Hand-over note after the customer visit

The customer makes moulded parts and small drives for other firms' floor-care machines, on its own lines and with its own tool room. It now wants a complete machine to sell to shop brands: a round robot vacuum cleaner that also wipes the floor with a damp cloth. It is for flats with hard floors and some carpet, and for owners who want one key and no set-up.

What it must do:
- Volume is 100,000 a year. Left and right should share parts where they can.
- It must be at most 95 mm high and 360 mm across, to pass under sofas and between chair legs. Empty mass is at most 3.6 kg.
- It runs two hours on a hard floor per charge. It charges from the customer's stock adapter: 24 V, 1 A, barrel plug 5.5 x 2.1 mm.
- It drives at 0.25 m/s or more, crosses door strips 5 mm high with the cloth fitted, and must not drive off a stair.
- Suction is at least 1,000 Pa. It collects dirt lying 30 mm outside its own edge.
- It holds 300 ml of dust and 150 ml of water. Count 0.3 kg for the two.
- It notices furniture at a push of 5 N or less. It survives 100 N against the front and 100 N on the top.
- It starts from a key on top, or from an infrared remote held 1 m up and 5 m away, on any side.
- It lives indoors with dust, long hair and damp floors. Hair must stay out of the bearings.
- The owner empties it, refills it and clears hair without tools. Battery and worn brushes come out with a screwdriver.
- Parts that enclose the battery or carry the charging socket must meet UL 94 V-0.

---

I start with weight and energy. At 3.2 kg plus 0.3 kg of water and dust, the machine weighs 34 N. Two hours at an 18 W budget needs 36 Wh. Everything else has to fit a disc 95 mm high.

**Where dust and water go**

The roller has to lie between the wheels, so the bin goes either above it or behind it. At the 95 mm limit, a bin above has about 50 mm between the roller chamber and the lid. That holds the dust, but the fan duct wants the same space and the tank would need a bay of its own. Behind the axle, I can stack both in one rear bay: the tank from 1.5 to 21.2 mm above the floor, the bin from 21.3 to 67 mm. The bin draws out to the rear and traps the tank, which then lifts over two 3 mm detents. The price is that the owner must take the bin out before refilling.

The bin has about 13,000 mm² of floor and 25.7 mm up to the filter tray: 336 ml, less 33 ml for filter and grip, plus the space under the tray's hood. The tank gives about 190 ml by estimate. Three felt wicks, 6 mm across, feed the cloth without a pump or valve. They cannot be shut off, so a full tank left standing wets the floor, and someone may slip. The tank's vent lies under the bin, with no room for a valve. It must move to the tank's right side, where a valve in the chassis opens it only while the machine drives. The valve, its drive and its seal against a tank that slides out have to be worked out, and whether a shut vent stops the wicks must be tested.

The battery sits in front to balance the bay. Four lithium cells would weigh roughly 200 g, against 348 g for twelve nickel-metal hydride AA cells, but they need a protection circuit and transport papers. The mass limit allows the heavier pack. It holds 14.4 V x 2.6 Ah = 37.4 Wh.

**Wheels that follow the floor**

Rolling, cloth and brushes should drag about 5 N in all, or 0.08 N m at each 64 mm wheel. I rate each wheel at 0.1 N m and 88.3 rpm, which is 0.296 m/s. A worm gear would reduce the motor speed in one stage, but at 40 % efficiency against some 72 % for spur gears, the two wheels would draw at least 2 W more. That cuts the run to 37.4/20 = 1.9 h at best. So each wheel has four spur stages of 12 to 34 teeth, module 0.6, 64:1 in all.

The same acetal cluster gear serves three times in each wheel drive and once in the roller drive: 700,000 a year from one tool. At the 0.35 N m peak, the last mesh carries 0.35/0.0102 = 34 N, or about 50 MPa at the tooth root. Acetal stands that now and then, not all day, so the board limits each wheel motor to 0.49 A.

A wheel on an upright slide would bring guides down into the dust. I make the gear case itself the arm, swinging about the motor's axis, 55.2 mm ahead of the wheel axle. The wheel drops 20.6 mm below floor level. The spring (0.9 mm wire, 40 coils) pulls 0.71 N/mm x 22.6 mm = 16 N on a 28 mm horn, so each wheel presses down with 16 x 28/55.2 = 8 N. At a friction of 0.6 the pair grips with about 10 N, twice the drag. Caster and cloth carry the rest of the weight.

On a 5 mm strip, the edge meets the wheel 17.2 mm ahead of the axle. Even with all 34 N on the two wheels, that needs 17 N x 17.2 mm = 0.29 N m, below the peak.

**Air, roller and brushes**

The 52 mm impeller at 17,000 rpm has a tip speed of 46 m/s. Density times speed squared is 2,570 Pa, and a little over half of that, about 1,400 Pa, is a fair expectation. The narrowest place is the outlet of the fan's casing, 23.5 x 8.5 mm. The 32 slots in the rear flanks have more than four times that area, so they do not throttle the fan.

The roller runs at 1,000 rpm through 8:1. Skirted caps keep hair from its ends, and its guard comes off by two squeeze latches. The two side brushes have identical drives, 37:1, and reach about 38 mm past the bumper, diagonally ahead. A felt washer guards each shaft. The wheel axles and the caster roller have felt washers too, 1 mm thick, since bare gaps of 0.3 mm at the hubs and 0.4 mm at the caster roller would let hair in.

**Feeling furniture and stairs**

The bumper rides on two slotted tongues and moves 3.5 mm. Two sprung arms, one flat piece for both sides, push it forward. Each spring gives 1.95 N on a 19 mm lever against 36 mm at the nose, so the pair holds with 2.1 N, rising to 3.3 N at full travel.

A 100 N push ends on two sleeves. Their 9 mm posts see 50 N x 9.75 mm / 76 mm³ = 6.4 MPa. The rim between the tongues is the weak spot. Its 9.5 x 2.5 mm ring alone would reach 100 x 128/4/37.6 = 85 MPa, so it relies on the bumper wall and four screw posts to share the load.

Four drop sensors look down. The front pair lies 17 mm ahead of the trailing caster roller, or 57 ms at full speed. Just after reversing, when that roller still points ahead, only 5 mm are left. None faces rearward, so the controller lets the machine reverse only a short way, straight back and no farther than its wheel encoders have just counted forward. After reversing, it makes the machine creep until the roller has swung round. The axle also sits 12 mm behind centre, so the nose sweeps a 354 mm circle when turning.

**Making it at 100,000 a year**

Nearly every made part is injection moulded, since that volume carries the tools, and ribs, seats and bosses then come with the part. Chassis, bottom cover, battery door and socket panel are PC-ABS V0; top shell, lid and bumper are PC-ABS. Gear cases are PA6-GF30, which holds the gear centres stiffly. Roller core, blades and scraper are extruded, axles are headed from wire, and seals are die cut. The top shell's six bosses sit in radial slots with 1 mm of float, so chassis and shell may shrink differently and still stay centred. Motors, battery, switches, pins and screws are bought.

**Wiring and assembly**

All drives at their limits take 2 x 0.49 + 2 x 0.25 + 1.5 + 0.83 = 3.8 A, inside the 5 A fuse and the 6 A switch. Fan, jack, switch and battery leads have 2, 3, 4 and 5 pins, so none fits another's socket. Leads to arms and bumper have loops for movement.

Wheel arms, brush drives, roller head and fan are built aside and drop into the chassis from above. Tank and bin slide in from the rear, then main board and top follow. The bumper is lowered onto its rim and screwed from below. Bottom cover, battery, roller and brushes go in from underneath. Two screws open the battery door, and one holds each side brush.

**Check against the brief**

- Size: met, 320 mm across the body and 85 mm high; turning takes 354 mm. Mass: met, 3.2 kg.
- Run time: missed at the drives' rated loads. A new pack gives 37.4/18 = 2.08 h, only 4 % spare, and the fan alone takes 12 W at its rating, which leaves 6 W for all the rest, the vent valve included. Wheels, side brushes and roller put out 1.9 + 0.8 + 5.2 = 7.9 W at their shafts, so 37.4/19.9 = 1.9 h even without losses. Fan and roller must run slower on hard floors, or the pack must hold more; measured loads have to settle which. The 25 W and hour and a half I put down for carpet need the same sum.
- Adapter: met, with a 5.5 x 2.1 mm jack; charging takes at most 0.8 A x 18 V = 14 W of its 24 W.
- Speed: met, 0.296 m/s.
- Door strips: going forward, the cloth's front edge is 7.1 mm up and the wheels' torque suffices; grip and the caster's climb to be tested. A square edge asks a friction of 17.2/27 = 0.64, above my 0.6, so the tyres' lugs must hook over it. The skid lifts the nose only 0.5 mm, and the caster roller then needs a push of 1.7 times its load, so the 5 N of spare grip lifts just 3 N. That load has to be worked out; if it is higher, the roller must grow. Missed in reverse: the tank has no ramp at its rear and would catch. Tank and cloth need one round the rear rim too, which takes 7 x 19/2 x 170 mm³ = 11 ml of the 40 ml of water to spare; how the cloth is held on that round slope has to be worked out. The roller guard is only 4.5 mm up, so its rear edge is bevelled to a height of 6 mm; grip in reverse to be tested.
- Stairs: to be tested, forward and in reverse, above all on dark floors.
- Suction: to be tested, about 1,400 Pa expected. Reach: met toward room corners, about 38 mm diagonally ahead. At the sides the tufts end level with the bumper, and tufts 30 mm longer would strike each other, so the controller swings the nose 25 degrees outward, again and again, as the machine follows a wall. The bumper comes out 17 x sin 25° = 7 mm with it, so the machine keeps at least that gap to the wall. Each brush sits 144 mm from the turning centre, 40 degrees off straight ahead, so its tufts then reach 144 x sin 65° + 67 - 160 = 37 mm out; pick-up to be tested.
- Dust: met, about 300 ml and some more under the hood. Water: met by estimate, 190 ml, or about 180 ml with the rear ramp; to be confirmed by filling. Missed at rest: without the vent's valve, the wicks go on wetting the floor.
- Touch: 3.3 N at most from the springs; friction and side knocks to be tested.
- 100 N on the front: not shown, because of the rim; its stress together with wall and screw posts has to be worked out, then tested. 100 N on top: to be tested; ribs pass it from lid to deck and six posts, and sag is the question.
- Key: met. Remote: the lid's crown stands 9 mm above the receiver's prism and shades very flat beams from behind. The brief's beam comes in at about 10 degrees and clears it; range to be tested.
- Hair: guarded at roller, brushes, wheel axles and caster roller; to be tested over time.
- Damp floors: missed. Wheel axles, caster axle and caster stem are bare C10C steel and would rust; they must be stainless.
- Care without tools: met for bin, tank and roller; missed for hair wound under a side brush, whose screw must come out. A snap fit must replace it; one that holds on carpet and still yields to fingers has to be found by trial. Battery and brushes by screwdriver: met.
- V-0: met only if the PC-ABS V0 is a grade rated down to 0.75 mm, since the chassis is just 0.9 mm thick between battery door and caster well; many such grades are rated only from 1.5 mm.
- Shared parts: met for gears, brush drives and bumper arms. Wheel gear cases, their covers and the wheel housings stay handed.

The model below still lacks the vent's valve, the ramp at the tank's rear, the snap fit of the side brushes, stainless axles and caster stem, and the energy for two hours. I can't release it before they are in and tested.

design.py (build123d, millimetres) builds the pieces and their assembly, and ends with product, the parts list, where each made piece names the folder of its shop programs. Its other words: bodies: what moves as one, the first standing still; rolls: how it runs on the floor; cables: drawn only; show: about six seconds of the product at work; along: threaded on before the wire is fixed; yearly: how many are made in a year; spec: the ratings, loads, sizes and flows of such a product; tools: tool points with their payload. Part 1 of 4:

FILE: design.py
"""Round robot vacuum with mop: two sprung drive wheels, two side brushes, a roller, a fan, and a bin and tank in a rear bay. The front is -y."""

import functools
import math

from build123d import *


# ---- Mouldings and screws
SKIN, WALL, THIN = 3.5, 2.5, 2  # large, middling and small mouldings
DRAFT, SLIGHT = 1, 0.6  # degrees on walls, and on ribs and seats
SHUT_OFF = 3  # degrees on edges at which the halves of a mould slide shut
CORNER, CORNER_S = 1, 0.8  # radius of the inside corners between walls, and between those under 2 thick
GATE_ROOM, GATE_ROOM_W = 0.7, 8  # depth and width of the room for the vestige of a gate
PILOT, CLEAR, BOSS = 2.3, 3.2, 6.4  # for 2.9 tapping screws
CLEAR_WIDE = 3.4  # ISO 273 medium, where holes lie far apart
PILOT_S, CLEAR_S, BOSS_S = 1.7, 2.4, 4.8  # for 2.2 tapping screws
PRESS, KNURL_PRESS = 0.02, 0.04  # interference of plain and knurled steel in plastics
PIN, PIN_TIGHT, PIN_SLIP, PIN_RUN = 2, 2 - PRESS, 2.06, 2.2  # ISO 2338 pins and their holes
LEAD_IN, PIN_LEAD_IN, PIN_FLOOR = 0.3, 0.5, 1  # a gear's pin is pressed down to the floor of its hole, and the cover slips over it
PIN_END = 0.6  # room at the tip of a pin, for its tolerance in length
SIDES = 1, -1

# ---- Body
BELLY, FLOOR = 14, 17.5  # under and top side of the chassis floor
CHASSIS_R, CHASSIS_TOP, CHASSIS_BEVEL = 146.5, 52.5, 3.5
SKIRT_R, SKIRT_Z = 153, 21  # lower edge of the top shell
SHOULDER_R, SHOULDER_Z = 150, 69.3  # foot of the broad chamfer
DECK_R, DECK = 145, 72.5
DECK_UNDER = DECK - SKIN
LID_R, LID_Z, HEIGHT = 140, 75, 85
SEAM_R, SEAM_Z = 143.5, 73.4  # where the chamfer passes flush from the top shell to the lid
FRONT_Y, LID_FRONT_R = -5, 114.5  # centre of the bumper's arcs, and the lid's front edge
STEP_Y, STEP_ANGLE, STEP_FILLET = -12, 7, 9  # where that edge turns out to the flanks
DOME_Y, DOME_R = 12, 132
SCALLOP_X, SCALLOP_Y, SCALLOP_R = 178, 42, 122.5
SCALLOP_FLANK = (124, 6), (138, 6), (152, 6), (166, 6), (180, 7), (194, 8), (208, 7), (222, 5), (236, 3), (250, 3)  # angle round a scallop, and the width of its flank there
NOTCH_Y, NOTCH_HALF, NOTCH_ANGLE, NOTCH_FILLET = 103, 15.5, 15.5, 9
DIP_Z, DIP_TILT, DIP_MARGIN = 77, 2.5, 3
KEY_Y, KEY_W, KEY_L, KEY_TOP = -16, 21, 19, 84.9
KEY_SEAT, KEY_TRAVEL, KEY_PLAY = 80.3, 0.25, 0.3
KEY_SPARE = 0.4  # under the key's feet when the switch has clicked, for its tolerance in height and stroke
KEY_BOARD_Z, TACT_H = 73.5, 4.3
KEY_SCREWS = [(s * 17, KEY_Y) for s in SIDES]
KEY_LEAD = -12, -38  # hole in the deck
LID_SCREWS = [(s * 30, y) for s in SIDES for y in (-34, 45)]
LID_RIBS, RIB_T = ((-44, -16, 16, 44), (-88, -66, -46, 8, 30, 60)), 2  # along y and along x
LID_PEGS = [(s * x, y) for s in SIDES for x, y in ((128, 30), (102, 78), (98, -36))]
SHELL_SCREWS = [(s * x, y) for s in SIDES for x, y in ((88, -68), (140, 12), (97.8, 82))]
SHELL_SEAT, SHELL_SOCKET = 55, 1.5  # where the shell's bosses stand on the chassis's posts, and how deep they sit in them
SHELL_POST_D, SHELL_WELL_D, SHELL_FLOAT = 11, 7.4, 1  # sockets and screw holes are slots, so much longer than wide, that point to the middle: the shell stays centred however it shrinks
LEDGE_R, LEDGE_Y, LEDGE_Z = 122, -56, 65.5  # shelf under the bumper's gap
BAY_X, BAY_Y = 91.8, 59  # half width and front of the bin's bay
VENTS, VENT_W, VENT_Z, VENT_TOP = [24 + 4.5 * k for k in range(16)], 2.5, 53.5, 65.5  # exhaust slots along both rear flanks
DECK_RIBS, BIN_LIFT = (35, 60), 0.3  # ribs that hold the bin down, and the play under them

# ---- Bumper
BUMPER_R, RIM_Z, RIM_TOP = 160, 26, 28.5
BUMPER_FOOT_R, BUMPER_NECK_R, BUMPER_NECK_Z = 159, 157, 63
BAND = (153.5, 66.5), (137, 71), (112, 73.3)  # crown of the top band, from outside in
GAP, BUMP = 4, 3.5  # gap to the lid, and travel
LIP_Z = 66
WINDOW_Z, WINDOW_TOP, WINDOW_ANGLE = 43, 62, 71
GROOVE_W, GROOVE_DEEP = 1.6, 1  # along the window's upper edge
TURRET_Y, TURRET_D, TURRET_CAP_D, TURRET_SHOULDER, TURRET_TOP = -142.5, 20.5, 17, 77.5, 80.5
TURRET_WALL, PRISM_D, PRISM_Z, CONE_D = 1.6, 9, 71.2, 6.8
RIM_INNER_R, RIM_SCREW_R, RIM_SCREW_ANGLES, RIM_POST_TOP, RIM_LIP_TOP = 150.5, 150, (-64, -11.5, 11.5, 64), 40, 36.5
TONGUE_X, TONGUE_W, TONGUE_ROOT, TONGUE_END, SLEEVE_Y = 64, 12, -146, -117, -124
SLEEVE_D, SLEEVE_Z, SLEEVE_TOP, SLEEVE_SEAT_D = 6, 25.8, 30.2, 9  # tongues and arms lie on the sleeves' seats
SLOT_EASE = 0.6  # on the outer flank of each slot, so that a side knock swings the bumper about the far sleeve
STRIP_Z, STRIP_R0, STRIP_R1, STRIP_ANGLE = 55, 128, 147, 62  # the bumper's sensor board
STRIP_SCREW_R, STRIP_SCREW_ANGLES = 138, (-46, -9, 9, 46)
LEVER_X, LEVER_Y = 28, -112  # pivot of a bumper arm
SLEEVES = [(s * x, y) for x, y in ((TONGUE_X, SLEEVE_Y), (LEVER_X, LEVER_Y)) for s in SIDES]
LEVER_SPRING_X, LEVER_SPRING_L, LEVER_SPRING_D = 47, 10, 5
BOARD_T = 1.6

# ---- Release button
BUTTON_Y, BUTTON_D = 122, 30
BUTTON_SWING, BUTTON_SEAT, WELL_Z = 4.5, 69.6, 64.1  # degrees about the catch's pivot; its upper and lower stops
BIN_TOP, BIN_LID_TOP = 65, 67
CATCH_Y, CATCH_W, CATCH_TOP, KEEPER_Z = 98, 12, 71.6, DECK - WALL  # rear face, width and top of the tooth, and the lower edge of its keeper
CATCH_PIVOT_Y, CATCH_T, CATCH_PIN_X, CATCH_PLAY = 69, 2.8, 10, 0.1  # the button is the end of a lever, whose trunnions lie in the bin's lid
CATCH_PIVOT_Z = WELL_Z + (CATCH_T + CATCH_PLAY) / 2
CAP_T, CAP_PEGS = 1.5, [(s * 9, CATCH_PIVOT_Y - 5) for s in SIDES]
SURROUND_SCREWS = [(s * 17.5, 137) for s in SIDES]

# ---- Side brushes
BRUSH_X, BRUSH_Y, BRUSH_TURN = 93, -97.5, {1: 264, -1: 159}
BRUSH_ARMS, BRUSH_SLOPE, ARM_REACH, TUFT_REACH = 3, 11, 26, 68
BRUSH_HUB_D, BRUSH_HUB_Z, BRUSH_HUB_TOP, BRUSH_ROOT_Z = 19, 8.2, 13.7, 12.2
BRUSH_SQUARE, BRUSH_SHAFT_END = 4.4, 10.2
TUFT_D, TUFT_SET, TUFT_TIP = 3, 8, (4.6, 1.55)
TUFT_BITE = math.tan(math.radians(BRUSH_SLOPE)) * TUFT_REACH + TUFT_TIP[1] - BRUSH_ROOT_Z / math.cos(math.radians(BRUSH_SLOPE))  # how far the floor bends a tuft

# ---- Socket panel
PANEL_ANGLE, PANEL_R, PANEL_W, PANEL_TOP = 32, 145, 52, 49
SOCKET_Z, JACK_Y, ROCKER_Y = 37.5, -7, 8

# ---- Gears, all with 20 degree involute teeth; teeth and pins are greased for life
PINION, SHIFT, BACKLASH = 12, 0.3, 0.12
COARSE, COARSE_TEETH, COARSE_FACE, COARSE_PINION = 0.6, 34, 3, 4.7  # wheels and roller
FINE, FINE_TEETH, FINE_FACE, FINE_PINION = 0.5, 40, 2.5, 3.1  # side brushes
IDLER_TEETH, OUTPUT_FACE, PINION_L, END_PLAY = 19, 3.8, 3.6, 0.15
COARSE_STEP = COARSE * (PINION + COARSE_TEETH) / 2
FINE_STEP = FINE * (PINION + FINE_TEETH) / 2

# ---- Motors: can diameter, length, boss diameter and height, shaft, half pitch of the screws, their thread
WHEEL_MOTOR = 24.4, 31, 6, 1.2, 2, 8.5, 3
BRUSH_MOTOR = 24.4, 18.4, 6, 1.2, 2, 8.5, 2
ROLLER_MOTOR = 27.7, 37.8, 10, 2, 2.3, 8, 2.5
FAN_MOTOR = 24, 11, 6, 1.2, 2, 8.5, 2
TERMINAL_X = 9

# ---- Wheel modules; an arm's own x runs from the pivot to the axle, its z outward
AXLE_Y, WHEEL_D, TYRE_W, TRACK = 12, 64, 16, 240
RESERVE, TYRE_STRETCH = 1, 0.3  # the wheels stay so far short of their upper stops, and the mop takes the weight that their springs leave
PIVOT_Z, ARM_L = WHEEL_D / 2 + RESERVE, 4 * COARSE_STEP
ARM_TILT = math.degrees(math.asin(RESERVE / ARM_L))
PIVOT_Y, ARM_X, ARM_R, ARM_W, DROP = AXLE_Y - ARM_L, 91, 14.5, 20, 23
ARM_SCREWS = (-9.8, 0), (ARM_L + 11, 11), (ARM_L + 11, -11)
ARM_CLUSTERS = [(COARSE_STEP * (k + 1), 2.5 + 3.7 * k) for k in range(3)]  # place and lower face
ARM_PINS = [(x, *pin) for (x, z), pin in zip(ARM_CLUSTERS, ((0.5, 18), (0.5, 18), (5.5, 14)))]  # place, lower end and length
HORN_PIN_TIP = PIN_FLOOR + 18
ARM_OUTPUT_Z, AXLE_D, AXLE_END_D, AXLE_FROM, AXLE_STEP, AXLE_TO = 13.9, 5, 4.5, 4.4, 25.2, 32.2
AXLE_RECESS, AXLE_RECESS_R = 1.5, (4.6, 7.6)  # depth and radii of the recess in the axle's gear
BUSH_D, BUSH_L, COLLAR_R, TRUNNION_R = 9, 5, 14.1, 3.5
HORN_H, HORN_R, HUB_R, LUGS = 28, 3.5, 27, 30
SPOKES, TYRE_KEY_W, TYRE_KEY_H = range(0, 360, 60), 3, 1.5  # angles of the hub's spokes; at each a rib of the tyre lies in a groove of the rim
HOOD_X, HOOD_MID, HOOD_OUT, HOOD_FRONT, HOOD_TOP, HOOD_WALL = 88, 115.8, 133.2, -61.6, 51, 3
HOOD_SCREWS = (105, -66), (100, 51)
SPRING_X, SPRING_D, ANCHOR_Y, ANCHOR_D = 104.5, 7, 39, 4.2
ENCODER_Z, MAGNET_Z = -32, -35.4
EAR_SEAT, EAR_D = 25, 10.6  # hollow ears that sit over posts of the chassis

# ---- Side brush drives; a drive's own x runs from the brush to the motor
SIDE_TURN, SIDE_R, SIDE_Z, SIDE_ROOM = 138, 12.7, 23.5, 10
SIDE_FLOOR = SIDE_Z + THIN
SIDE_TOP = SIDE_FLOOR + SIDE_ROOM + THIN
SIDE_SCREWS = (FINE_STEP, 15.6), (FINE_STEP, -15.6), (3 * FINE_STEP + 15.6, 0)
SIDE_CLUSTERS = [(FINE_STEP * (k + 1), SIDE_FLOOR + 0.3 + 3 * k) for k in range(2)]
SIDE_PINS, SIDE_PIN_L = [(k * FINE_STEP, SIDE_Z + z) for k, z in enumerate((1, -1, 0.7))], 12  # place and lower end; the first hangs in the cover
BRUSH_SHAFT_D, FELT_T = 6, 1

# ---- Detector microswitch 12.8 x 5.8 with lever; its two holes, 2 across and 6.5 apart, sit on pegs
SWITCH_T, SWITCH_PEGS, SWITCH_HINGE, SWITCH_LEVER = 5.8, 3.25, (-5.4, 5.3), 10.8
SWITCH_LIFT, SWITCH_TRIP, SWITCH_SWING, SWITCH_PRESSED = 21, 5, 19, 13  # degrees: the free lever, its way to the trip and to its end, and how far the bin presses it
HORN_STOP = HORN_R / math.cos(math.radians(DROP)) + (HOOD_TOP - PIVOT_Z) * math.tan(math.radians(DROP))
DROP_SWITCH = 95.6, PIVOT_Y + HORN_STOP + 9.2

# ---- Roller head; the gearbox's own x runs from the roller to the motor, its z outward
ROLLER_Y, ROLLER_D, CORE_D, CORE_L, CORE_SQUARE = 26, 38, 24, 130, 10
BRISTLE_BITE, BLADE_BITE = 1.2, 0.3  # how far the floor bends them
ROLLER_Z, HEAD_X, CHAMBER_R, HEAD_TOP, MOUTH_Y = ROLLER_D / 2, 73, 21, 42, 57
INLET_X, INLET_Z, INLET_TOP = 40, 27, 38
HEAD_SCREWS = (-12, -17), (34, -17), (80.5, 46)
HEAD_TURN, HEAD_ROOM, HEAD_FRONT = 146, 10.5, -2.4
IDLER_X = COARSE_STEP + COARSE * ((COARSE_TEETH + IDLER_TEETH) / 2 - SHIFT)
HEAD_MOTOR_X = IDLER_X + COARSE * ((PINION + IDLER_TEETH) / 2 + SHIFT)
HEAD_LUGS, HEAD_END_SCREW = ((23, 18), (30.5, -16.5)), (HEAD_MOTOR_X + 17, 0)
HEAD_GEAR_Z, HEAD_CLUSTER_Z, IDLER_Z, IDLER_FACE = 3.3, 3.1, 7.6, 3.4
IDLER_HUB_D, IDLER_HUB_Z, IDLER_HUB_TOP = 5.5, 4.6, 11.3  # long, as both meshes load it
HEAD_PINS, HEAD_PIN_L = ((COARSE_STEP, PIN_FLOOR), (IDLER_X, 1.2)), 12  # place and lower end
DRIVE_SQUARE, SOCKET_D, JOURNAL_D, ROLLER_BUSH_D = 5, 10, 4, 11
SOCKET_MOUTH, SOCKET_FLOOR, STUB_Z, ROLLER_TILT = 3, 1.7, 3.5, 9.5
DRIVE_DEPTH, DRIVE_TAPER = 1.5, 13  # how far the square's parallel flanks reach into the socket, and degrees on its tip
GUARD_X, GUARD_Z, GUARD_REACH, GUARD_MOUTH = HEAD_X - 0.2, 4.5, 27.3, 16.5
HOOK_X, HOOK_W, HOOK_TOP = 58, 8, 27  # the guard's two rear hooks
LATCH_X, LATCH_W, LATCH_TOP, LATCH_OUT, LATCH_BARB, FINGER_W, FINGER_Y = 61, 12, 26.5, 4.2, 0.7, 18, -19  # its two front latches, and a finger's room before each
SCRAPER_Y, SCRAPER_L = 45.2, 132
BIN_SWITCH, BIN_PEG_Y = (60, 43), 49.9

# ---- Fan and duct
FAN_X, FAN_Y, IMPELLER_D, EYE_D, BLADES = 14, -8, 52, 28, 9
VOLUTE_X, VOLUTE_Y, VOLUTE_R, VOLUTE_Z, VOLUTE_TOP = 9, -2.5, 36, 43, 53.5
FAN_SEAT, IMPELLER_Z, BLADE_Z, SHROUD_Z, SHROUD_T = 41, 45.5, 46.9, 51.7, 1.2
THROAT, FAN_SCREW_ANGLES = 23.5, (215, 335, 160)  # the first two go on into the chassis
VOLUTE_GATE = FAN_X + 15, FAN_Y  # on a pad beside the motor's seat
OUTLET_X, OUTLET_Z, OUTLET_TOP = 40, 55.5, 62
DUCT_KEEPERS, DUCT_LIFT, KEEPER_D = [(s * OUTLET_X, MOUTH_Y - 5) for s in SIDES], 0.1, 4  # posts under the deck, and the play under them

# ---- Bin and tank
BIN_R, BIN_X, BIN_Z, BIN_WALL, BIN_RIM, BIN_FLOOR = 150.3, 90.6, 21.3, SKIN, THIN, SKIN  # the step from wall to rim is the tray's ledge
BIN_FACE_X, OVERTRAVEL, BIN_OUT = 66.5, 0.5, 100  # the upright part of its front, how far it can be pushed past the click of its catch, and how far it is drawn out
HINGE_Y, HINGE_Z, HINGE_R, KNUCKLE_X, LUG_X, LUG_W, LID_SWING = 56, 64.5, 2.5, 68.5, 75, 6, 105
CLIP_Y, CLIP_T, CLIP_W, CLIP_BAR, CLIP_Z, CLIP_BITE, CLIP_SWING = 151, 1.6, 24, 12, 50, 0.8, 4.5  # the stirrup that keeps the lid shut
TRAY_Z, TRAY_TOP, FILTER_X, FILTER_Y0, FILTER_Y1, FILTER_Z, FILTER_TOP, FILTER_RIM = 50.5, 61, 46, 70, 102, 46, 55, 1.45
SEAL_W, SEAL_SQUEEZE, LID_SEAL_T, TRAY_SEAL_T, GASKET_T = 3, 0.27, 2, 3, 3  # foam
LID_LIP, TRAY_EDGE, TRAY_FLANGE = BIN_RIM + SEAL_W * (1 - SEAL_SQUEEZE), BIN_RIM + 0.4, TRAY_Z + TRAY_SEAL_T * (1 - SEAL_SQUEEZE)
GRIP_X, GRIP_Y0, GRIP_Y1, GRIP_Z = 19, 111, 133, 48  # finger wells on both sides of the tray's grip
TANK_R, TANK_X, TANK_Y, TANK_Z, TANK_TOP, TANK_WALL, RAIL_X = 150, 83.6, 57.2, 1.5, 19.4, 1.8, 87.2
RAMP_Z, RAMP_ANGLE, RAMP_R = 8.5, 20, 12  # the tank's front rises to ride over door strips
RAMP_FOOT = TANK_Y + (RAMP_Z - TANK_Z) / math.tan(math.radians(RAMP_ANGLE))
DETENT_Y, DETENT_L, DETENT_H, WICK_D, CLOTH_T = 70, 4, 3, 6, TANK_Z
PLUG_AT, PLUG_D, PLUG_SEAT, TETHER_X, TAB_X = (0, 125), 10, 3, -24, 20
WICKS, TANK_VENT = ((-30, 86), (30, 86), (0, 105)), (0, 95)
TAPE_W, TAPE_L, TAPE_T, TAPE_X, TAPE_Y = 15, 60, 0.5, 40, 118  # two pairs on the ramp and two behind, sunk in the sole

# ---- Caster, battery, sensors and main board
CASTER_Y, CASTER_TRAIL, CASTER_D, CASTER_W = -118, 6, 18, 11.9
WELL_R, WELL_ROOF, STEM_D, STEM_Z, STEM_HEAD, FORK_Z = 18.5, 28.2, 4, 20.5, 38.2, 19.5
CELL_D, CELL_L, CELL_ROWS = 14.5, 50.5, (6, 2)  # AA cells
PACK_X, PACK_Y0, PACK_Y1, PACK_ROOF = 44.5, -96.5, -44, 47.3
CHASSIS_GATE = 0, PACK_Y1 / 2
POCKET_X0, POCKET_X1, POCKET_Y, POCKET_TOP = -42, 2, -34, 30  # room for the battery's plug
PLUG_SIZE, PLUG_PITCH, PLUG_X, PLUG_Y, PACK_LEAD = (24, 6.5, 11.6), 3.5, -19, -39, (-36, -37.5)  # MR30, and where its lead rises
LEAD_HOLE_X, LEAD_HOLE_L, LEAD_HOLE_W = -33, 16, 6.4  # passes that lead's other plug, a JST XH of 5 pins, 14.8 x 5.7
BUZZER_Y, SOUND_SLOTS = -107.3, (-8, -4, 0, 4, 8)
DOOR_SCREWS = [(s * 51.5, -83) for s in SIDES]
CLIFFS = (135, -17), (135, 17), (135.8, -66), (135.8, 66)  # radius, and angle from straight ahead
CLIFF_Z, CLIFF_SCREW_X, LENS_X, LENS_L, LENS_W = 25, -13, 5, 8.2, 9.2  # emitter and receiver have a lens each
MAIN_Z, MAIN_X, MAIN_Y0, MAIN_Y1, MAIN_CORNER = 53.5, 48, -114, -42, 8
MAIN_SCREWS = [(s * x, y) for s in SIDES for x, y in ((24, -93), (33, -56))]
BUMP_SWITCH = 58.5, -99.4
PANEL_SCREWS = [(PANEL_R - 7.5, s * 18.5) for s in SIDES]
FLOOR_RIBS, RIB_TOP = ((46, 87, -58.5, -56.5), (57, 122, -77, -75), (19, 89, -114, -112)), 23
COVER_Z, COVER_FRONT, COVER_SCREWS = BELLY - SKIN, -132, [(s * x, y) for s in SIDES for x, y in ((46, -113), (122, -36), (103, 72))]
COVER_SEAT, SKID_Z = COVER_Z + 2.4, 4.5  # screw heads lie flush
SKID = (-141, BELLY), (-141, BELLY - 0.7), (-124, SKID_Z), (CASTER_Y, SKID_Z), (-104, COVER_Z), (-104, BELLY)

# ---- Springs: wire, active coils and free length
ARM_SPRING, LEVER_SPRING, BUTTON_SPRING = (0.9, 40, 56), (0.4, 4, 13), (0.6, 3, 15)  # the first is wound open: initial tension would lift roller and mop off the floor
ARM_SPRING_Y, BUTTON_SPRING_D = PIVOT_Y + HORN_H * RESERVE / ARM_L + PIN / 2, 10
ARM_SPRING_L, BUTTON_SPRING_L = ANCHOR_Y - ANCHOR_D / 2 - ARM_SPRING_Y, DIP_Z - 3.2 - WELL_Z

# ---- Sockets round the main board: x, y, turn and number of pins
FLANK_SOCKETS = ("wheel", -52, 5), ("drop", -63, 2), ("brush", -71, 2), ("side cliff", -80, 3), ("bump", -89, 2), ("front cliff", -98, 3)
REAR_SOCKETS = ("roller", -34, 2), ("battery", -22, 5), ("key", -8, 4), ("fan", 1.75, 2), ("bin", 9.6, 2), ("switch", 20, 4), ("jack", 32.5, 3)
SOCKETS = {f"{side} {name}": (s * (MAIN_X - 5), y, 90, pins) for s, side in zip(SIDES, ("left", "right")) for name, y, pins in FLANK_SOCKETS}
SOCKETS |= {name: (x, MAIN_Y1 - 5, 0, pins) for name, x, pins in REAR_SOCKETS} | {"bumper": (22, MAIN_Y0 + 5, 0, 9)}
SOCKET_PITCH, POWER_PITCH, SOCKET_H = 2, 2.5, 6  # JST PH; XH for fan, jack, switch and battery, with 2, 3, 4 and 5 pins, so that no lead fits a supply that is not its own
CLIFF_SOCKET_X, ENCODER_SOCKET_Y, STRIP_SOCKET, KEY_SOCKET_Y = 11.3, 15.5, (132.5, 24), KEY_Y - 13
PROXIMITY = (-56, 1), (-33, 2), (-16, 3), (16, 3), (33, 4), (56, 5)  # angle and channel of each infrared pair behind the window
SWITCH_KEEPERS = [(s * x, y, z) for s in SIDES for (x, y), z in ((BUMP_SWITCH, (RIM_Z + RIM_TOP - SWITCH_T) / 2), (DROP_SWITCH, HOOD_TOP))] + [(*BIN_SWITCH, HEAD_TOP)]


# ================================================================ features that many pieces share


def polar(r, angle, x=0, y=0):
    return x + r * math.cos(math.radians(angle)), y + r * math.sin(math.radians(angle))


def on_bumper(r, angle):
    """A place on the bumper's arc, the angle counted from straight ahead."""
    return polar(r, angle - 90, 0, FRONT_Y)


def lean(height, angle=DRAFT):
    return abs(height) * math.tan(math.radians(angle))


def drafted(outline, z0, z1, angle=DRAFT):
    """The outline at z0 drawn to z1, narrowing by the angle."""
    solid = Solid.extrude(outline.moved(Location((0, 0, z0))), (0, 0, z1 - z0))
    if not angle:
        return solid
    walls = [f for f in solid.faces() if abs(f.normal_at().Z) < 1e-6]
    return solid.draft(walls, Plane((0, 0, z0), z_dir=(0, 0, z1 - z0)), angle)


def polygon(*points):
    return Face(Wire.make_polygon([(*p, 0) for p in points]))


def rounded(x0, x1, y0, y1, r=0):
    face = Face.make_rect(abs(x1 - x0), abs(y1 - y0)).moved(Location(((x0 + x1) / 2, (y0 + y1) / 2, 0)))
    return face.fillet_2d(r, face.vertices()) if r else face


def block(x0, x1, y0, y1, z0, z1, angle=DRAFT, r=0):
    return drafted(rounded(x0, x1, y0, y1, r), z0, z1, angle)


def post(x, y, z0, z1, d, angle=DRAFT):
    """Round, d across at z0, narrowing toward z1."""
    plane = Plane((x, y, z0), x_dir=(1, 0, 0), z_dir=(0, 0, z1 - z0))
    if not angle:
        return Solid.make_cylinder(d / 2, abs(z1 - z0), plane)
    return Solid.make_cone(d / 2, d / 2 - lean(z1 - z0, angle), abs(z1 - z0), plane)


def turned(*profile, at=(0, 0)):
    """A profile of (r, z) turned about an upright axis."""
    face = Face(Wire.make_polygon([(r, 0, z) for r, z in profile]))
    return Solid.revolve(face, 360, Axis.Z).moved(Location((*at, 0), (0, 0, 90)))


def bore(x, y, mouth, end, d, angle=0, lead_in=LEAD_IN):
    """A hole with a lead-in chamfer at its mouth."""
    way = math.copysign(lead_in, end - mouth)
    return turned((0, mouth), (d / 2 + lead_in, mouth), (d / 2, mouth + way), (d / 2 - lean(end - mouth, angle), end), (0, end), at=(x, y))


def pin_guide(x, y, mouth, tip):
    """The blind hole in a cover that finds a pin and leaves its tip free."""
    return bore(x, y, mouth, tip + PIN_END, PIN_SLIP, lead_in=PIN_LEAD_IN)


def pilot(x, y, mouth, end, d):
    """The cored hole for a tapping screw."""
    return bore(x, y, mouth, end, d + 0.05, SLIGHT)


def tube(outer, inner, length):
    return turned((inner / 2, 0), (outer / 2, 0), (outer / 2, length), (inner / 2, length))


def along_x(face, x0, x1, angle=0):
    """An outline in (y, z), drawn from x0 to x1."""
    return drafted(face, x0, x1, angle).moved(Location(Plane.YZ))


def along_y(face, y0, y1, angle=0):
    """An outline in (x, z), drawn from y0 to y1."""
    return drafted(face, -y0, -y1, angle).moved(Location(Plane.XZ))


def disc(r, x=0, y=0):
    return Face(Wire.make_circle(r)).moved(Location((x, y, 0)))


def sector(r, angle):
    """A wedge in front of the bumper's centre, the angle to each side."""
    return polygon((0, FRONT_Y), on_bumper(r, -angle), on_bumper(r, -angle / 2), on_bumper(r, 0), on_bumper(r, angle / 2), on_bumper(r, angle))


def radial_slot(x, y, d):
    """A slot in one of the posts that carry the shell."""
    with BuildSketch() as slot:
        with Locations((x, y)):
            SlotCenterToCenter(SHELL_FLOAT, d, rotation=math.degrees(math.atan2(y, x)))
    return slot.face()


def creases(solid):
    """The edges at which faces meet at an angle."""
    normals = {}
    for face in solid.faces():
        for edge in face.edges():
            normals.setdefault(edge, []).append(face.normal_at(edge.position_at(0.5)))
    return [edge for edge, sides in normals.items() if sides[0].dot(sides[-1]) < 0.9]


def lies_at(edge, z):
    return all(abs(edge.position_at(t).Z - z) < 1e-3 for t in (0, 0.5, 1))


def eased(room, mouth, r=CORNER):
    """A room with its corners rounded, all but the rim of its mouth at that height."""
    return room.fillet(r, [edge for edge in creases(room) if not lies_at(edge, mouth)])


def coved(room, floor, r=CORNER):
    """A room with the corners round its floor, at that height, rounded."""
    return room.fillet(r, [edge for edge in creases(room) if lies_at(edge, floor)])


def rooted(wall, base, r=CORNER):
    """A wall on its base, with a fillet round its foot."""
    both = base.fuse(wall).solid()
    return both.fillet(r, [edge for edge in creases(both) if all(part.distance_to(edge.position_at(0.5)) < 1e-3 for part in (wall, base))])


def frame(origin, x_dir, z_dir):
    return Location(Plane(origin, x_dir=x_dir, z_dir=z_dir))


def upright(x, y, z, turn=0):
    return Location((x, y, z), (0, 0, turn))


def inverted(x, y, z):
    return Location((x, y, z), (180, 0, 0))


# ================================================================ top shell, lid and key


def lid_outline(grow=0):
    """The plan of the lid's front: an arc that turns out to the flanks behind the bumper's ends."""
    edge = lambda x: STEP_Y - grow + (x - LID_FRONT_R) * math.tan(math.radians(STEP_ANGLE))
    with BuildSketch() as plan:
        with Locations(upright(0, FRONT_Y, 0, 90)):
            Circle(LID_FRONT_R + grow)
        Polygon((-180, edge(180)), (-90, edge(90)), (90, edge(90)), (180, edge(180)), (180, 180), (-180, 180), align=None)
        fillet([v for v in plan.vertices() if abs(v.X) < 130 and v.Y < 0], STEP_FILLET - grow)
    return plan.face()


def notch_outline(grow=0, ahead=None):
    """The tapered notch round the release button; it widens to the rear, so that the bin slides out."""
    front = NOTCH_Y - (grow if ahead is None else ahead)
    half = lambda y: NOTCH_HALF + grow / math.cos(math.radians(NOTCH_ANGLE)) + (y - NOTCH_Y) * math.tan(math.radians(NOTCH_ANGLE))
    with BuildSketch() as plan:
        Polygon((-half(front), front), (half(front), front), (half(170), 170), (-half(170), 170), align=None)
        fillet(plan.vertices().group_by(Axis.Y)[0], NOTCH_FILLET + max(grow, ahead or grow) * (0.55 if grow > 0 else 1))
    return plan.face()


def shoulder(drop=0):
    """The broad chamfer round the lid, carried on upward."""
    rise = (LID_Z - DECK) / (DECK_R - LID_R)
    return turned((0, 60), (SHOULDER_R - drop, 60), (SHOULDER_R - drop, SHOULDER_Z - drop / 2), (DECK_R, DECK - drop), (LID_R - 40, LID_Z + 40 * rise - drop), (0, LID_Z + 40 * rise - drop))


def dip_plane(z=DIP_Z):
    """The floor of the dip, which falls a little toward the rear."""
    return Location((0, NOTCH_Y, z), (-DIP_TILT, 0, 0)) * Location((0, -NOTCH_Y, 0))


def scallop_section(angle, wide):
    """Across a scallop's flank, which blends into the flat below and the dome above."""
    x, y = polar(SCALLOP_R + wide, angle, SCALLOP_X, SCALLOP_Y)
    high = max((HEIGHT - LID_Z) * (1 - (x * x + (y - DOME_Y) ** 2) / DOME_R**2), 0.8)
    at = lambda out, up: Vector(*polar(SCALLOP_R + out, angle, SCALLOP_X, SCALLOP_Y), LID_Z + up)
    foot, top = at(-2.5, -0.3), at(wide + 3, high + 0.8)
    flank = Edge.make_bezier(foot, at(wide * 0.6, 0.1), at(wide * 0.4, high), top)
    corners = top, at(wide + 5, 14), at(-95, 14), at(-95, -3), at(-4, -3), foot
    return Wire([flank, *(Edge.make_line(a, b) for a, b in zip(corners, corners[1:]))])


@functools.cache
def crown():
    """The raised middle of the lid: a dome, less two scallops and the dip round the button."""
    rise = HEIGHT - LID_Z
    span, sag = 170, rise * (170 / DOME_R) ** 2
    cap = Face.make_bezier_surface([[(i * span, DOME_Y + j * span, HEIGHT + sag * (2 - 2 * i * i - 2 * j * j)) for j in (-1, 0, 1)] for i in (-1, 0, 1)])
    scallop = Solid.make_loft([scallop_section(*row) for row in SCALLOP_FLANK])
    dip = Solid.make_loft([notch_outline(DIP_MARGIN, DIP_MARGIN + 2).outer_wire().moved(dip_plane()), notch_outline(DIP_MARGIN + 21, DIP_MARGIN + 34).outer_wire().moved(dip_plane(DIP_Z + 6.5))], ruled=True)
    with BuildPart() as dome:
        extrude(cap, 50, dir=(0, 0, -1))
        add(turned((0, LID_Z - 1), (LID_R + 0.5, LID_Z - 1), (LID_R - 23.5, HEIGHT + 1), (0, HEIGHT + 1)), mode=Mode.INTERSECT)
        add([scallop, scallop.mirror(Plane.YZ), dip], mode=Mode.SUBTRACT)
    return dome.part


def key_outline(grow=0):
    return rounded(-KEY_W / 2 - grow, KEY_W / 2 + grow, KEY_Y - KEY_L / 2 - grow, KEY_Y + KEY_L / 2 + grow, 1.5 + grow)


@functools.cache
def lid_body():
    with BuildPart() as body:
        add(turned((0, DECK), (SEAM_R, DECK), (SEAM_R, SEAM_Z), (LID_R, LID_Z), (0, LID_Z)))
        add(crown())
        add(drafted(lid_outline(), DECK, HEIGHT + 1), mode=Mode.INTERSECT)
    return body.part


def make_lid():
    with BuildPart() as hollow:
        add(crown().moved(Location((0, 0, -SKIN))))
        add(drafted(lid_outline(-4), DECK - 2, HEIGHT), mode=Mode.INTERSECT)
        add(post(0, 0, DECK - 2, HEIGHT, 2 * (LID_R - 5)), mode=Mode.INTERSECT)
        add(drafted(notch_outline(THIN), HEIGHT, DECK - 2), mode=Mode.SUBTRACT)
        ribs = [rounded(x - RIB_T / 2, x + RIB_T / 2, y0, y1) for x in LID_RIBS[0] for y0, y1 in ((-130, LID_RIBS[1][2]), (LID_RIBS[1][3], 130))] + [rounded(-130, 130, y - RIB_T / 2, y + RIB_T / 2) for y in LID_RIBS[1]]
        add([drafted(rib, HEIGHT, DECK - 2, SLIGHT) for rib in ribs], mode=Mode.SUBTRACT)
    with BuildPart() as lid:
        add(lid_body())
        add(hollow.part, mode=Mode.SUBTRACT)
        add([post(x, y, HEIGHT - 3.5, DECK, BOSS) for x, y in LID_SCREWS])
        add([post(x, y, DECK + 1, DECK_UNDER + 0.3, 3) for x, y in LID_PEGS])
        add(drafted(key_outline(2.2), HEIGHT - 2, KEY_SEAT + KEY_PLAY))
        add([pilot(x, y, DECK, 79.5, PILOT) for x, y in LID_SCREWS], mode=Mode.SUBTRACT)
        add([drafted(key_outline(0.3), KEY_SEAT - 1, HEIGHT + 1), drafted(notch_outline(0.5), DECK - 1, HEIGHT)], mode=Mode.SUBTRACT)
    return lid.part


@functools.cache
def shell_body():
    with BuildPart() as body:
        add(turned((0, SKIRT_Z), (SKIRT_R, SKIRT_Z), (SHOULDER_R, SHOULDER_Z), (SEAM_R + 0.15, SEAM_Z - 0.05), (SEAM_R + 0.1, DECK), (0, DECK)))
        add(drafted(lid_outline(), SEAM_Z, SKIRT_Z, -SLIGHT), mode=Mode.INTERSECT)
    return body.part


def shell_ledge(bottom):
    with BuildSketch() as plan:
        with Locations((0, FRONT_Y)):
            Circle(LEDGE_R)
            Circle(LID_FRONT_R - SKIN + 0.2, mode=Mode.SUBTRACT)
        add(rounded(-150, 150, LEDGE_Y, -150), mode=Mode.INTERSECT)
    return drafted(plan.face(), LEDGE_Z, bottom, 0)


def shell_room():
    return turned((0, SKIRT_Z), (SKIRT_R - SKIN, SKIRT_Z), (SHOULDER_R - SKIN + 0.1, SHOULDER_Z - 1.9), (DECK_R - 1, DECK_UNDER), (0, DECK_UNDER))


def shell_front():
    """All that is open under the bumper."""
    return post(0, 0, SKIRT_Z, LEDGE_Z - 0.5, 2 * (SKIRT_R - SKIN - 0.3), 4)


def vent(side, y):
    """It widens outward."""
    wall = math.sqrt(SHOULDER_R**2 - y * y)
    return along_x(rounded(y - VENT_W / 2, y + VENT_W / 2, VENT_Z, VENT_TOP, 1), side * (wall + 4), side * (wall - 6), SLIGHT)


def make_top_shell():
    with BuildPart() as room:
        add(shell_room())
        add(drafted(lid_outline(-SKIN), DECK, SKIRT_Z, -SLIGHT), mode=Mode.INTERSECT)
    with BuildPart() as shell:
        add(shell_body())
        add(room.part, mode=Mode.SUBTRACT)
        add(shell_front(), mode=Mode.SUBTRACT)
        add(block(-BAY_X - 0.9, BAY_X + 0.9, 100, 170, SKIRT_Z, BIN_LID_TOP + 0.6), mode=Mode.SUBTRACT)  # the bin's bay
        add(block(130, 170, -PANEL_W / 2 + 7, PANEL_W / 2 - 7, SKIRT_Z, PANEL_TOP - 2).rotate(Axis.Z, PANEL_ANGLE), mode=Mode.SUBTRACT)
        add(shell_ledge(LEDGE_Z - WALL))
        add([vent(s, y) for s in SIDES for y in VENTS], mode=Mode.SUBTRACT)
        add([block(s * x - 1, s * x + 1, BAY_Y, math.sqrt((DECK_R - 2) ** 2 - x * x), DECK_UNDER, BIN_LID_TOP + BIN_LIFT) for s in SIDES for x in DECK_RIBS])
        add([post(x, y, DECK_UNDER, SHELL_SEAT, BOSS + 0.3) for x, y in SHELL_SCREWS])
        add([post(x, y, DECK, KEY_BOARD_Z, BOSS_S) for x, y in KEY_SCREWS] + [post(x, y, DECK_UNDER, DECK_UNDER - 2, BOSS_S) for x, y in KEY_SCREWS])
        add([post(x, y, DECK_UNDER + 0.5, z + SWITCH_T + 0.3, KEEPER_D, SLIGHT) for x, y, z in SWITCH_KEEPERS])  # keep the microswitches on their pegs
        add([post(x, y, DECK_UNDER, OUTLET_TOP + THIN + DUCT_LIFT, KEEPER_D, SLIGHT) for x, y in DUCT_KEEPERS])  # hold the duct's mouth square to the bin's gasket
        add([post(0, y, DECK, KEY_BOARD_Z, BOSS_S) for y in (KEY_Y, 0)])  # one backs the board under the switch, the other takes the gate
        add([pilot(x, y, SHELL_SEAT, DECK_UNDER, PILOT) for x, y in SHELL_SCREWS] + [pilot(x, y, KEY_BOARD_Z, DECK_UNDER - 2, PILOT_S) for x, y in KEY_SCREWS], mode=Mode.SUBTRACT)
        add([post(x, y, DECK_UNDER, DECK, d, 0) for holes, d in ((LID_SCREWS, CLEAR), (LID_PEGS, CLEAR_WIDE)) for x, y in holes] + [post(*KEY_LEAD, DECK_UNDER, DECK, 9, 0)], mode=Mode.SUBTRACT)
        add(block(-CATCH_W / 2 - 1, CATCH_W / 2 + 1, CATCH_Y - 8, CATCH_Y + 0.05, DECK_UNDER, DECK, 0), mode=Mode.SUBTRACT)  # keeper of the bin's catch
        reliefs = [rounded(s * 107, s * 133, AXLE_Y - 11, AXLE_Y + 11, 2) for s in SIDES] + [rounded(-CATCH_W / 2 - 1, CATCH_W / 2 + 1, CATCH_Y, NOTCH_Y)]  # over the wheels and the catch
        add([drafted(relief, DECK_UNDER, KEEPER_Z, 0) for relief in reliefs], mode=Mode.SUBTRACT)
        add(drafted(notch_outline(0.6), BIN_TOP, DECK + 1), mode=Mode.SUBTRACT)
    return shell.part


def make_key():
    flange, board = KEY_SEAT - 1.2, KEY_BOARD_Z + BOARD_T
    with BuildPart() as key:
        add(drafted(key_outline(), KEY_SEAT, KEY_TOP))
        fillet(key.faces().sort_by(Axis.Z)[-1].edges(), 0.6)
        add(drafted(key_outline(1.5), KEY_SEAT, flange))
        add(eased(drafted(key_outline(-1.5), flange, KEY_TOP - 1.6), flange, CORNER_S), mode=Mode.SUBTRACT)
        add(post(0, KEY_Y, KEY_TOP - 1.6, board + TACT_H, 2.8))
        add([post(s * (KEY_W / 2), KEY_Y, flange, board + KEY_TRAVEL + KEY_SPARE, 2.2) for s in SIDES])  # feet that keep a press on one edge from tilting it far
    return key.part


# ================================================================ bumper


def bumper_wall(z, depth=0):
    """The radius of the bumper's wall at a height, so deep under its face."""
    return BUMPER_FOOT_R - depth + (BUMPER_NECK_R - BUMPER_FOOT_R) * (z - RIM_TOP) / (BUMPER_NECK_Z - RIM_TOP)


def bumper_cone(depth, z0, z1):
    return turned((0, z0), (bumper_wall(z0, depth), z0), (bumper_wall(z1, depth), z1), (0, z1), at=(0, FRONT_Y))


def bumper_round(depth):
    """Wall and crowned band, turned about the bumper's centre."""
    band = [(r - depth / 3, z - depth * 0.9) for r, z in BAND]
    with BuildPart() as body:
        with BuildSketch(Plane.YZ) as section:
            with BuildLine():
                Polyline(band[2], (0, band[2][1]), (0, RIM_TOP), (bumper_wall(RIM_TOP, depth), RIM_TOP), (bumper_wall(BUMPER_NECK_Z, depth), BUMPER_NECK_Z))
                if depth:
                    Line((bumper_wall(BUMPER_NECK_Z, depth), BUMPER_NECK_Z), band[0])
                else:
                    TangentArc((BUMPER_NECK_R, BUMPER_NECK_Z), band[0], tangent=(BUMPER_NECK_R - BUMPER_FOOT_R, BUMPER_NECK_Z - RIM_TOP))
                ThreePointArc(*band)
            make_face()
            if depth:
                fillet(section.vertices().filter_by(lambda v: abs(v.Y - BUMPER_NECK_Z) < 1e-3), CORNER)
        revolve(axis=Axis.Z)
    return body.part.moved(Location((0, FRONT_Y, 0)))


@functools.cache
def bumper_body():
    body = bumper_round(0).cut(drafted(lid_outline(GAP + 0.1), LID_Z, RIM_TOP - 1, SLIGHT)).solid()
    return body.fillet(1.2, [e for e in body.edges() if e.center().Z > 40 and (e.center().Z > 72.5 or e.center().Y > -25) and e.bounding_box().min.Z > (RIM_TOP + 1 if abs(e.center().X) < 150 else 0)])


def window_opening(play=0):
    """The window's seat: it flares outward, so that the pane wedges in it."""
    flare = lean(8, 3)
    ring = turned((152, WINDOW_Z + play + flare), (163, WINDOW_Z + play - flare / 2), (163, WINDOW_TOP - play + flare / 2), (152, WINDOW_TOP - play - flare), at=(0, FRONT_Y))
    seat = ring.intersect(drafted(sector(220, WINDOW_ANGLE - play / 2), RIM_TOP, LID_Z, 0)).solid()
    return seat.fillet(2 - play, [e for e in seat.edges() if 10 < e.length < 12])


def make_bumper():
    with BuildPart() as room:
        add(bumper_round(SKIN))
        add(drafted(lid_outline(GAP + 2.2), LID_Z, LIP_Z, -SLIGHT), mode=Mode.SUBTRACT)
        fillet([edge for edge in creases(room.part) if edge.position_at(0.5).Z > LIP_Z + 1], CORNER)
    with BuildPart() as bumper:
        add(bumper_body())
        add([room.part, window_opening()], mode=Mode.SUBTRACT)
        add([post(*on_bumper(RIM_SCREW_R, a), 66, RIM_POST_TOP, 4.8, SLIGHT) for a in RIM_SCREW_ANGLES])
        add([post(*on_bumper(STRIP_SCREW_R, a), 69.5, STRIP_Z + BOARD_T, BOSS_S) for a in STRIP_SCREW_ANGLES])
        add([pilot(*on_bumper(RIM_SCREW_R, a), RIM_POST_TOP, RIM_POST_TOP + 14, PILOT_S) for a in RIM_SCREW_ANGLES], mode=Mode.SUBTRACT)
        add([pilot(*on_bumper(STRIP_SCREW_R, a), STRIP_Z + BOARD_T, 68, PILOT_S) for a in STRIP_SCREW_ANGLES], mode=Mode.SUBTRACT)
        add(post(0, TURRET_Y, LID_Z, LIP_Z, TURRET_D + 4.4).intersect(bumper_round(SKIN / 2)).solid())
        add([post(0, TURRET_Y, LIP_Z, WINDOW_TOP, TURRET_D + 2.8, -DRAFT), post(0, TURRET_Y, LIP_Z - 1, LID_Z, TURRET_D + 0.6, SLIGHT)], mode=Mode.SUBTRACT)
    return bumper.part

def make_window():
    with BuildPart() as window:
        add(window_opening(0.15))
        add(bumper_cone(0, RIM_TOP, LIP_Z), mode=Mode.INTERSECT)
        add(bumper_cone(SKIN, RIM_TOP, LIP_Z), mode=Mode.SUBTRACT)
        add(post(0, FRONT_Y, WINDOW_TOP - GROOVE_W, LIP_Z, 2 * BUMPER_R, 0).cut(bumper_cone(GROOVE_DEEP, RIM_TOP, LID_Z)), mode=Mode.SUBTRACT)
        for z, way in ((WINDOW_Z, -1), (WINDOW_TOP, 1)):  # tabs that snap behind the wall
            r = bumper_wall(z, SKIN + 0.1)
            barbs = turned((r + 1, z - way * 0.6), (r, z - way * 0.6), (r, z + way * 0.2), (r - 0.5, z + way * 0.2), (r - 1.8, z - way * 0.8), (r - 1.8, z - way * 2), (r + 1, z - way * 2), at=(0, FRONT_Y))
            add([barbs.intersect(along_y(rounded(x - 5, x + 5, RIM_TOP, LIP_Z), -100, -170)).solid() for x in (-70, -20, 20, 70)])
    return window.part


def make_turret():
    """A prism hangs under its roof: the 45 degree hollow in it turns level beams down to the receiver, by total reflection."""
    r, foot, roof = TURRET_D / 2, STRIP_Z + BOARD_T, TURRET_SHOULDER - TURRET_WALL
    with BuildPart() as turret:
        with BuildSketch(Plane.XZ) as section:
            Polygon((r - 1.4, foot), (r + 1.2, foot), (r + 1, LIP_Z), (r + 0.05, LIP_Z), (r - 0.15, TURRET_SHOULDER), (CONE_D / 2, TURRET_SHOULDER), (CONE_D / 2, roof), (0, roof - CONE_D / 2),
                    (0, PRISM_Z), (PRISM_D / 2 - 0.1, PRISM_Z), (PRISM_D / 2, roof), (r - 1.9, roof), align=None)
            fillet(section.vertices().group_by(Axis.Y)[-1].sort_by(Axis.X)[-1], 0.7)
        revolve(axis=Axis.Z)
    return turret.part


def make_turret_cap():
    """Keeps dust out of the prism's hollow; its spigot centres it."""
    r, spigot = TURRET_CAP_D / 2, CONE_D / 2 - 0.1
    with BuildPart() as cap:
        with BuildSketch(Plane.XZ) as section:
            Polygon((r + 0.05, TURRET_SHOULDER), (r, TURRET_TOP), (0, TURRET_TOP), (0, TURRET_SHOULDER), (spigot - 1.2, TURRET_SHOULDER), (spigot - 1.1, TURRET_SHOULDER - 1),
                    (spigot - LEAD_IN, TURRET_SHOULDER - 1), (spigot, TURRET_SHOULDER - 1 + LEAD_IN), (spigot, TURRET_SHOULDER), align=None)
            fillet(section.vertices().group_by(Axis.Y)[-1].sort_by(Axis.X)[-1], 0.7)
        revolve(axis=Axis.Z)
    return cap.part


def make_bumper_rim():
    with BuildPart() as rim:
        add(turned((RIM_INNER_R, RIM_Z), (BUMPER_R - 0.8, RIM_Z), (BUMPER_R, RIM_Z + 0.8), (BUMPER_R, RIM_TOP), (RIM_INNER_R, RIM_TOP), at=(0, FRONT_Y)))
        foot, top = [bumper_wall(z, SKIN + 0.2) for z in (RIM_TOP, RIM_LIP_TOP)]
        add(turned((foot - WALL, RIM_TOP), (foot, RIM_TOP), (top, RIM_LIP_TOP), (foot - WALL + 0.15, RIM_LIP_TOP), at=(0, FRONT_Y)))  # lip that locates the bumper and takes its knocks
        add(drafted(lid_outline(GAP + 0.3), RIM_Z - 1, RIM_POST_TOP, -SLIGHT), mode=Mode.SUBTRACT)
        with BuildSketch(Plane.XY.offset(RIM_Z)):
            with Locations(*[(s * TONGUE_X, (TONGUE_END + TONGUE_ROOT) / 2) for s in SIDES]):
                RectangleRounded(TONGUE_W, TONGUE_END - TONGUE_ROOT, 2)
            with Locations(*[(s * (TONGUE_X + SLOT_EASE / 2), SLEEVE_Y - BUMP / 2) for s in SIDES]):
                RectangleRounded(SLEEVE_D + 0.4 + SLOT_EASE, SLEEVE_D + BUMP + 0.1, 2.5, mode=Mode.SUBTRACT)
        extrude(amount=RIM_TOP - RIM_Z)
        end = SLEEVE_Y - SLEEVE_D - BUMP
        gusset = along_x(polygon((end, RIM_TOP), (end - 9, RIM_LIP_TOP - 0.5), (-150, RIM_LIP_TOP - 0.5), (-150, RIM_TOP)), -80, 80).intersect(post(0, FRONT_Y, RIM_TOP, RIM_LIP_TOP, 2 * foot - WALL)).solid()
        add([gusset.intersect(block(x - 1, x + 1, -160, end, RIM_TOP, RIM_LIP_TOP)).solid() for x in (s * TONGUE_X + t * 4 for s in SIDES for t in SIDES)])
        spots = [on_bumper(RIM_SCREW_R, a) for a in RIM_SCREW_ANGLES]
        add([post(x, y, RIM_Z, RIM_TOP, 7.9, 0) for x, y in spots] + [post(x, y, RIM_TOP, RIM_POST_TOP, 7.7) for x, y in spots])
        add([post(x, y, RIM_Z, RIM_POST_TOP - THIN, 5.1) for x, y in spots] + [post(x, y, RIM_Z, RIM_POST_TOP, CLEAR_S, 0) for x, y in spots], mode=Mode.SUBTRACT)
    return rim.part


def make_sleeve():
    r, top = SLEEVE_D / 2, SLEEVE_TOP - SLEEVE_Z
    with BuildPart() as sleeve:
        with BuildSketch(Plane.XZ):
            Polygon((CLEAR / 2, 0), (r - LEAD_IN, 0), (r, LEAD_IN), (r, top - 1.5), (r + 2, top - 1.5), (r + 2, top), (CLEAR / 2, top), align=None)
        revolve(axis=Axis.Z)
    return sleeve.part


def make_bumper_arm():
    """Flat, so that one piece serves both sides. Its nose pushes a tongue of the rim; its back seats the spring and works the switch."""
    reach, seat = TONGUE_X - LEVER_X, LEVER_SPRING_X - LEVER_X
    with BuildPart() as arm:
        with BuildSketch():
            Circle(5.5)
            Polygon((0, -4), (reach, -2.5), (reach + 2, -2.5), (reach + 2, 3), (0, 3), align=None)
            with Locations((reach, TONGUE_END - LEVER_Y + 2.5)):
                Circle(2.5)
            Polygon((seat - 1.4, 3), (seat + 1.4, 3), (seat + 1, 7), (seat - 1, 7), align=None)
            Circle(SLEEVE_D / 2 + 0.12, mode=Mode.SUBTRACT)
        extrude(amount=(RIM_TOP - RIM_Z) / 2, both=True)
    return arm.part


def make_bumper_board():
    with BuildPart() as board:
        with BuildSketch():
            with Locations((0, FRONT_Y)):
                Circle(STRIP_R1)
                Circle(STRIP_R0, mode=Mode.SUBTRACT)
            add(sector(220, STRIP_ANGLE), mode=Mode.INTERSECT)
            with Locations(*[on_bumper(STRIP_SCREW_R, a) for a in STRIP_SCREW_ANGLES]):
                Circle(CLEAR_S / 2, mode=Mode.SUBTRACT)
        extrude(amount=BOARD_T)
    return board.part


# ================================================================ release button


def under_dip(depth):
    """All that lies so deep below the floor of the dip."""
    return block(-60, 60, 80, 180, -30, 0, 0).moved(dip_plane(DIP_Z - depth))


@functools.cache
def surround_body():
    with BuildPart() as body:
        add(drafted(notch_outline(), BIN_LID_TOP, HEIGHT))
        add(under_dip(0.1), mode=Mode.INTERSECT)
        add(shoulder(0.1), mode=Mode.INTERSECT)
    return body.part


def make_button_surround():
    with BuildPart() as room:
        add(drafted(notch_outline(-1.8), BIN_LID_TOP, HEIGHT))
        add(under_dip(1.9), mode=Mode.INTERSECT)
        add(turned((0, 60), (SHOULDER_R - 2, 60), (SHOULDER_R - 2.3, SHOULDER_Z - 1.2), (LID_R - 10, LID_Z + 2.8), (0, LID_Z + 2.8)), mode=Mode.INTERSECT)
        add([post(0, BUTTON_Y, HEIGHT, BUTTON_SEAT, BUTTON_D + 4.8)] + [post(x, y, HEIGHT, BIN_LID_TOP, BOSS_S + 0.5) for x, y in SURROUND_SCREWS], mode=Mode.SUBTRACT)
    with BuildPart() as surround:
        add(surround_body())
        add(room.part, mode=Mode.SUBTRACT)
        add(post(0, BUTTON_Y, DIP_Z, BIN_LID_TOP, BUTTON_D + 0.7, -BUTTON_SWING), mode=Mode.SUBTRACT)  # wider below, where the button swings
        add(block(-CATCH_W / 2 - 0.4, CATCH_W / 2 + 0.4, NOTCH_Y - 1, NOTCH_Y + 5, BIN_LID_TOP, BUTTON_SEAT, 0), mode=Mode.SUBTRACT)
        add([pilot(x, y, BIN_LID_TOP, BIN_LID_TOP + 5.5, PILOT_S) for x, y in SURROUND_SCREWS], mode=Mode.SUBTRACT)
    return surround.part


def catch_sole(y):
    return WELL_Z + CATCH_PLAY / 2 + lean(y - CATCH_PIVOT_Y, BUTTON_SWING)


def under_catch():
    return along_x(polygon((CATCH_PIVOT_Y, catch_sole(CATCH_PIVOT_Y)), (170, catch_sole(170)), (170, WELL_Z - 1), (CATCH_PIVOT_Y, WELL_Z - 1)), -40, 40)


def make_release_button():
    """Button, tooth and trunnions on one lever, whose underside lands flat in the well of the bin's lid."""
    back = lambda z: CATCH_Y - (z - KEEPER_Z) * (KEEPER_Z - CATCH_PIVOT_Z) / (CATCH_Y - CATCH_PIVOT_Y)  # square to the pivot, so that the gasket's push neither opens nor jams it
    rim, ramp, heel = BUTTON_Y - BUTTON_D / 2 + 1.6, CATCH_Y - 6, KEEPER_Z - 0.8
    with BuildPart() as button:
        add(post(0, BUTTON_Y, WELL_Z, HEIGHT, BUTTON_D + 0.2, SLIGHT))
        add(under_dip(-0.2), mode=Mode.INTERSECT)
        fillet(button.faces().sort_by(Axis.Z)[-1].edges(), 0.7)
        add(under_catch(), mode=Mode.SUBTRACT)
        with BuildSketch(Plane.YZ):
            Polygon((CATCH_PIVOT_Y, catch_sole(CATCH_PIVOT_Y)), (rim, catch_sole(rim)), (rim, BUTTON_SEAT), (NOTCH_Y, BUTTON_SEAT), (back(heel), heel), (back(CATCH_TOP), CATCH_TOP), (back(CATCH_TOP) - 1, CATCH_TOP),
                    (ramp, catch_sole(ramp) + CATCH_T), (CATCH_PIVOT_Y, catch_sole(CATCH_PIVOT_Y) + CATCH_T), align=None)
        extrude(amount=CATCH_W / 2, both=True)
        add(along_x(disc(CATCH_T / 2, CATCH_PIVOT_Y, CATCH_PIVOT_Z), -CATCH_PIN_X, CATCH_PIN_X))
        add(post(0, BUTTON_Y, WELL_Z, DIP_Z - 3.2, BUTTON_D - 3.4), mode=Mode.SUBTRACT)
        add(turned((2.8, DIP_Z - 3.2), (4, DIP_Z - 3.2), (3.9, DIP_Z - 5.2), (2.9, DIP_Z - 5.2), at=(0, BUTTON_Y)))  # centres the spring
    return button.part


def make_catch_cap():
    """Shuts the lever's trunnions in."""
    with BuildPart() as cap:
        with BuildSketch(Plane.XY.offset(BIN_LID_TOP)):
            add(rounded(-CATCH_PIN_X - 3, CATCH_PIN_X + 3, CATCH_PIVOT_Y - 8, CATCH_PIVOT_Y + 5, 2))
            add(rounded(-CATCH_W / 2 - 0.4, CATCH_W / 2 + 0.4, CATCH_PIVOT_Y - 2, CATCH_Y, 1), mode=Mode.SUBTRACT)
        extrude(amount=CAP_T)
        add([bore(x, y, BIN_LID_TOP, BIN_LID_TOP + CAP_T, 2.6) for x, y in CAP_PEGS], mode=Mode.SUBTRACT)
    return cap.part


# ================================================================ side brush


def brush_arm_frame(k):
    """z runs out and down along arm k; x lies level."""
    return Rotation(0, 0, k * 360 / BRUSH_ARMS) * frame((0, 0, BRUSH_ROOT_Z), (0, 1, 0), (math.cos(math.radians(BRUSH_SLOPE)), 0, -math.sin(math.radians(BRUSH_SLOPE))))


def make_side_brush():
    with BuildPart() as arm:
        for z, wide, high in ((6, 9.4, 4.8), (ARM_REACH, 5.6, 5)):
            with BuildSketch(Plane.XY.offset(z)):
                Ellipse(wide / 2, high / 2)
        loft()
        add(post(0, 0, ARM_REACH - TUFT_SET, ARM_REACH, TUFT_D, 0), mode=Mode.SUBTRACT)
    with BuildPart() as brush:
        r = BRUSH_HUB_D / 2
        add(turned((0, BRUSH_HUB_Z), (r - 1.5, BRUSH_HUB_Z), (r, BRUSH_ROOT_Z - lean(r, BRUSH_SLOPE)), (r - 0.5, BRUSH_HUB_TOP), (0, BRUSH_HUB_TOP)))
        add([arm.part.moved(brush_arm_frame(k)) for k in range(BRUSH_ARMS)])
        half = BRUSH_SQUARE / 2 + 0.05
        add([block(-half, half, -half, half, BRUSH_SHAFT_END, BRUSH_HUB_TOP, -SLIGHT), post(0, 0, BRUSH_HUB_Z, BRUSH_SHAFT_END, CLEAR_S, 0)], mode=Mode.SUBTRACT)
    return brush.part


def bristle_tuft(bend):
    """Nylon bristles: round in the arm, fanned out at the tip, and bent up there by so much."""
    strands, root, r = 28, ARM_REACH + 0.5, TUFT_D / 2 - 0.05

    def ring(t):
        a, b, groove, lift = r + t * (TUFT_TIP[0] - r), r + t * (TUFT_TIP[1] - r), 0.1 + 0.25 * t, bend * t * t * (3 - t) / 2
        spots = [polar(1 - groove * (k % 2), 360 * k / strands + 90) for k in range(strands)]
        return Wire.make_polygon([(a * x, b * y + lift, root + t * (TUFT_REACH - root)) for x, y in spots])

    with BuildPart() as tuft:
        add(post(0, 0, ARM_REACH - TUFT_SET, root, TUFT_D, 0))
        add(Solid.make_loft([ring(k / 3) for k in range(4)]))
    return tuft.part
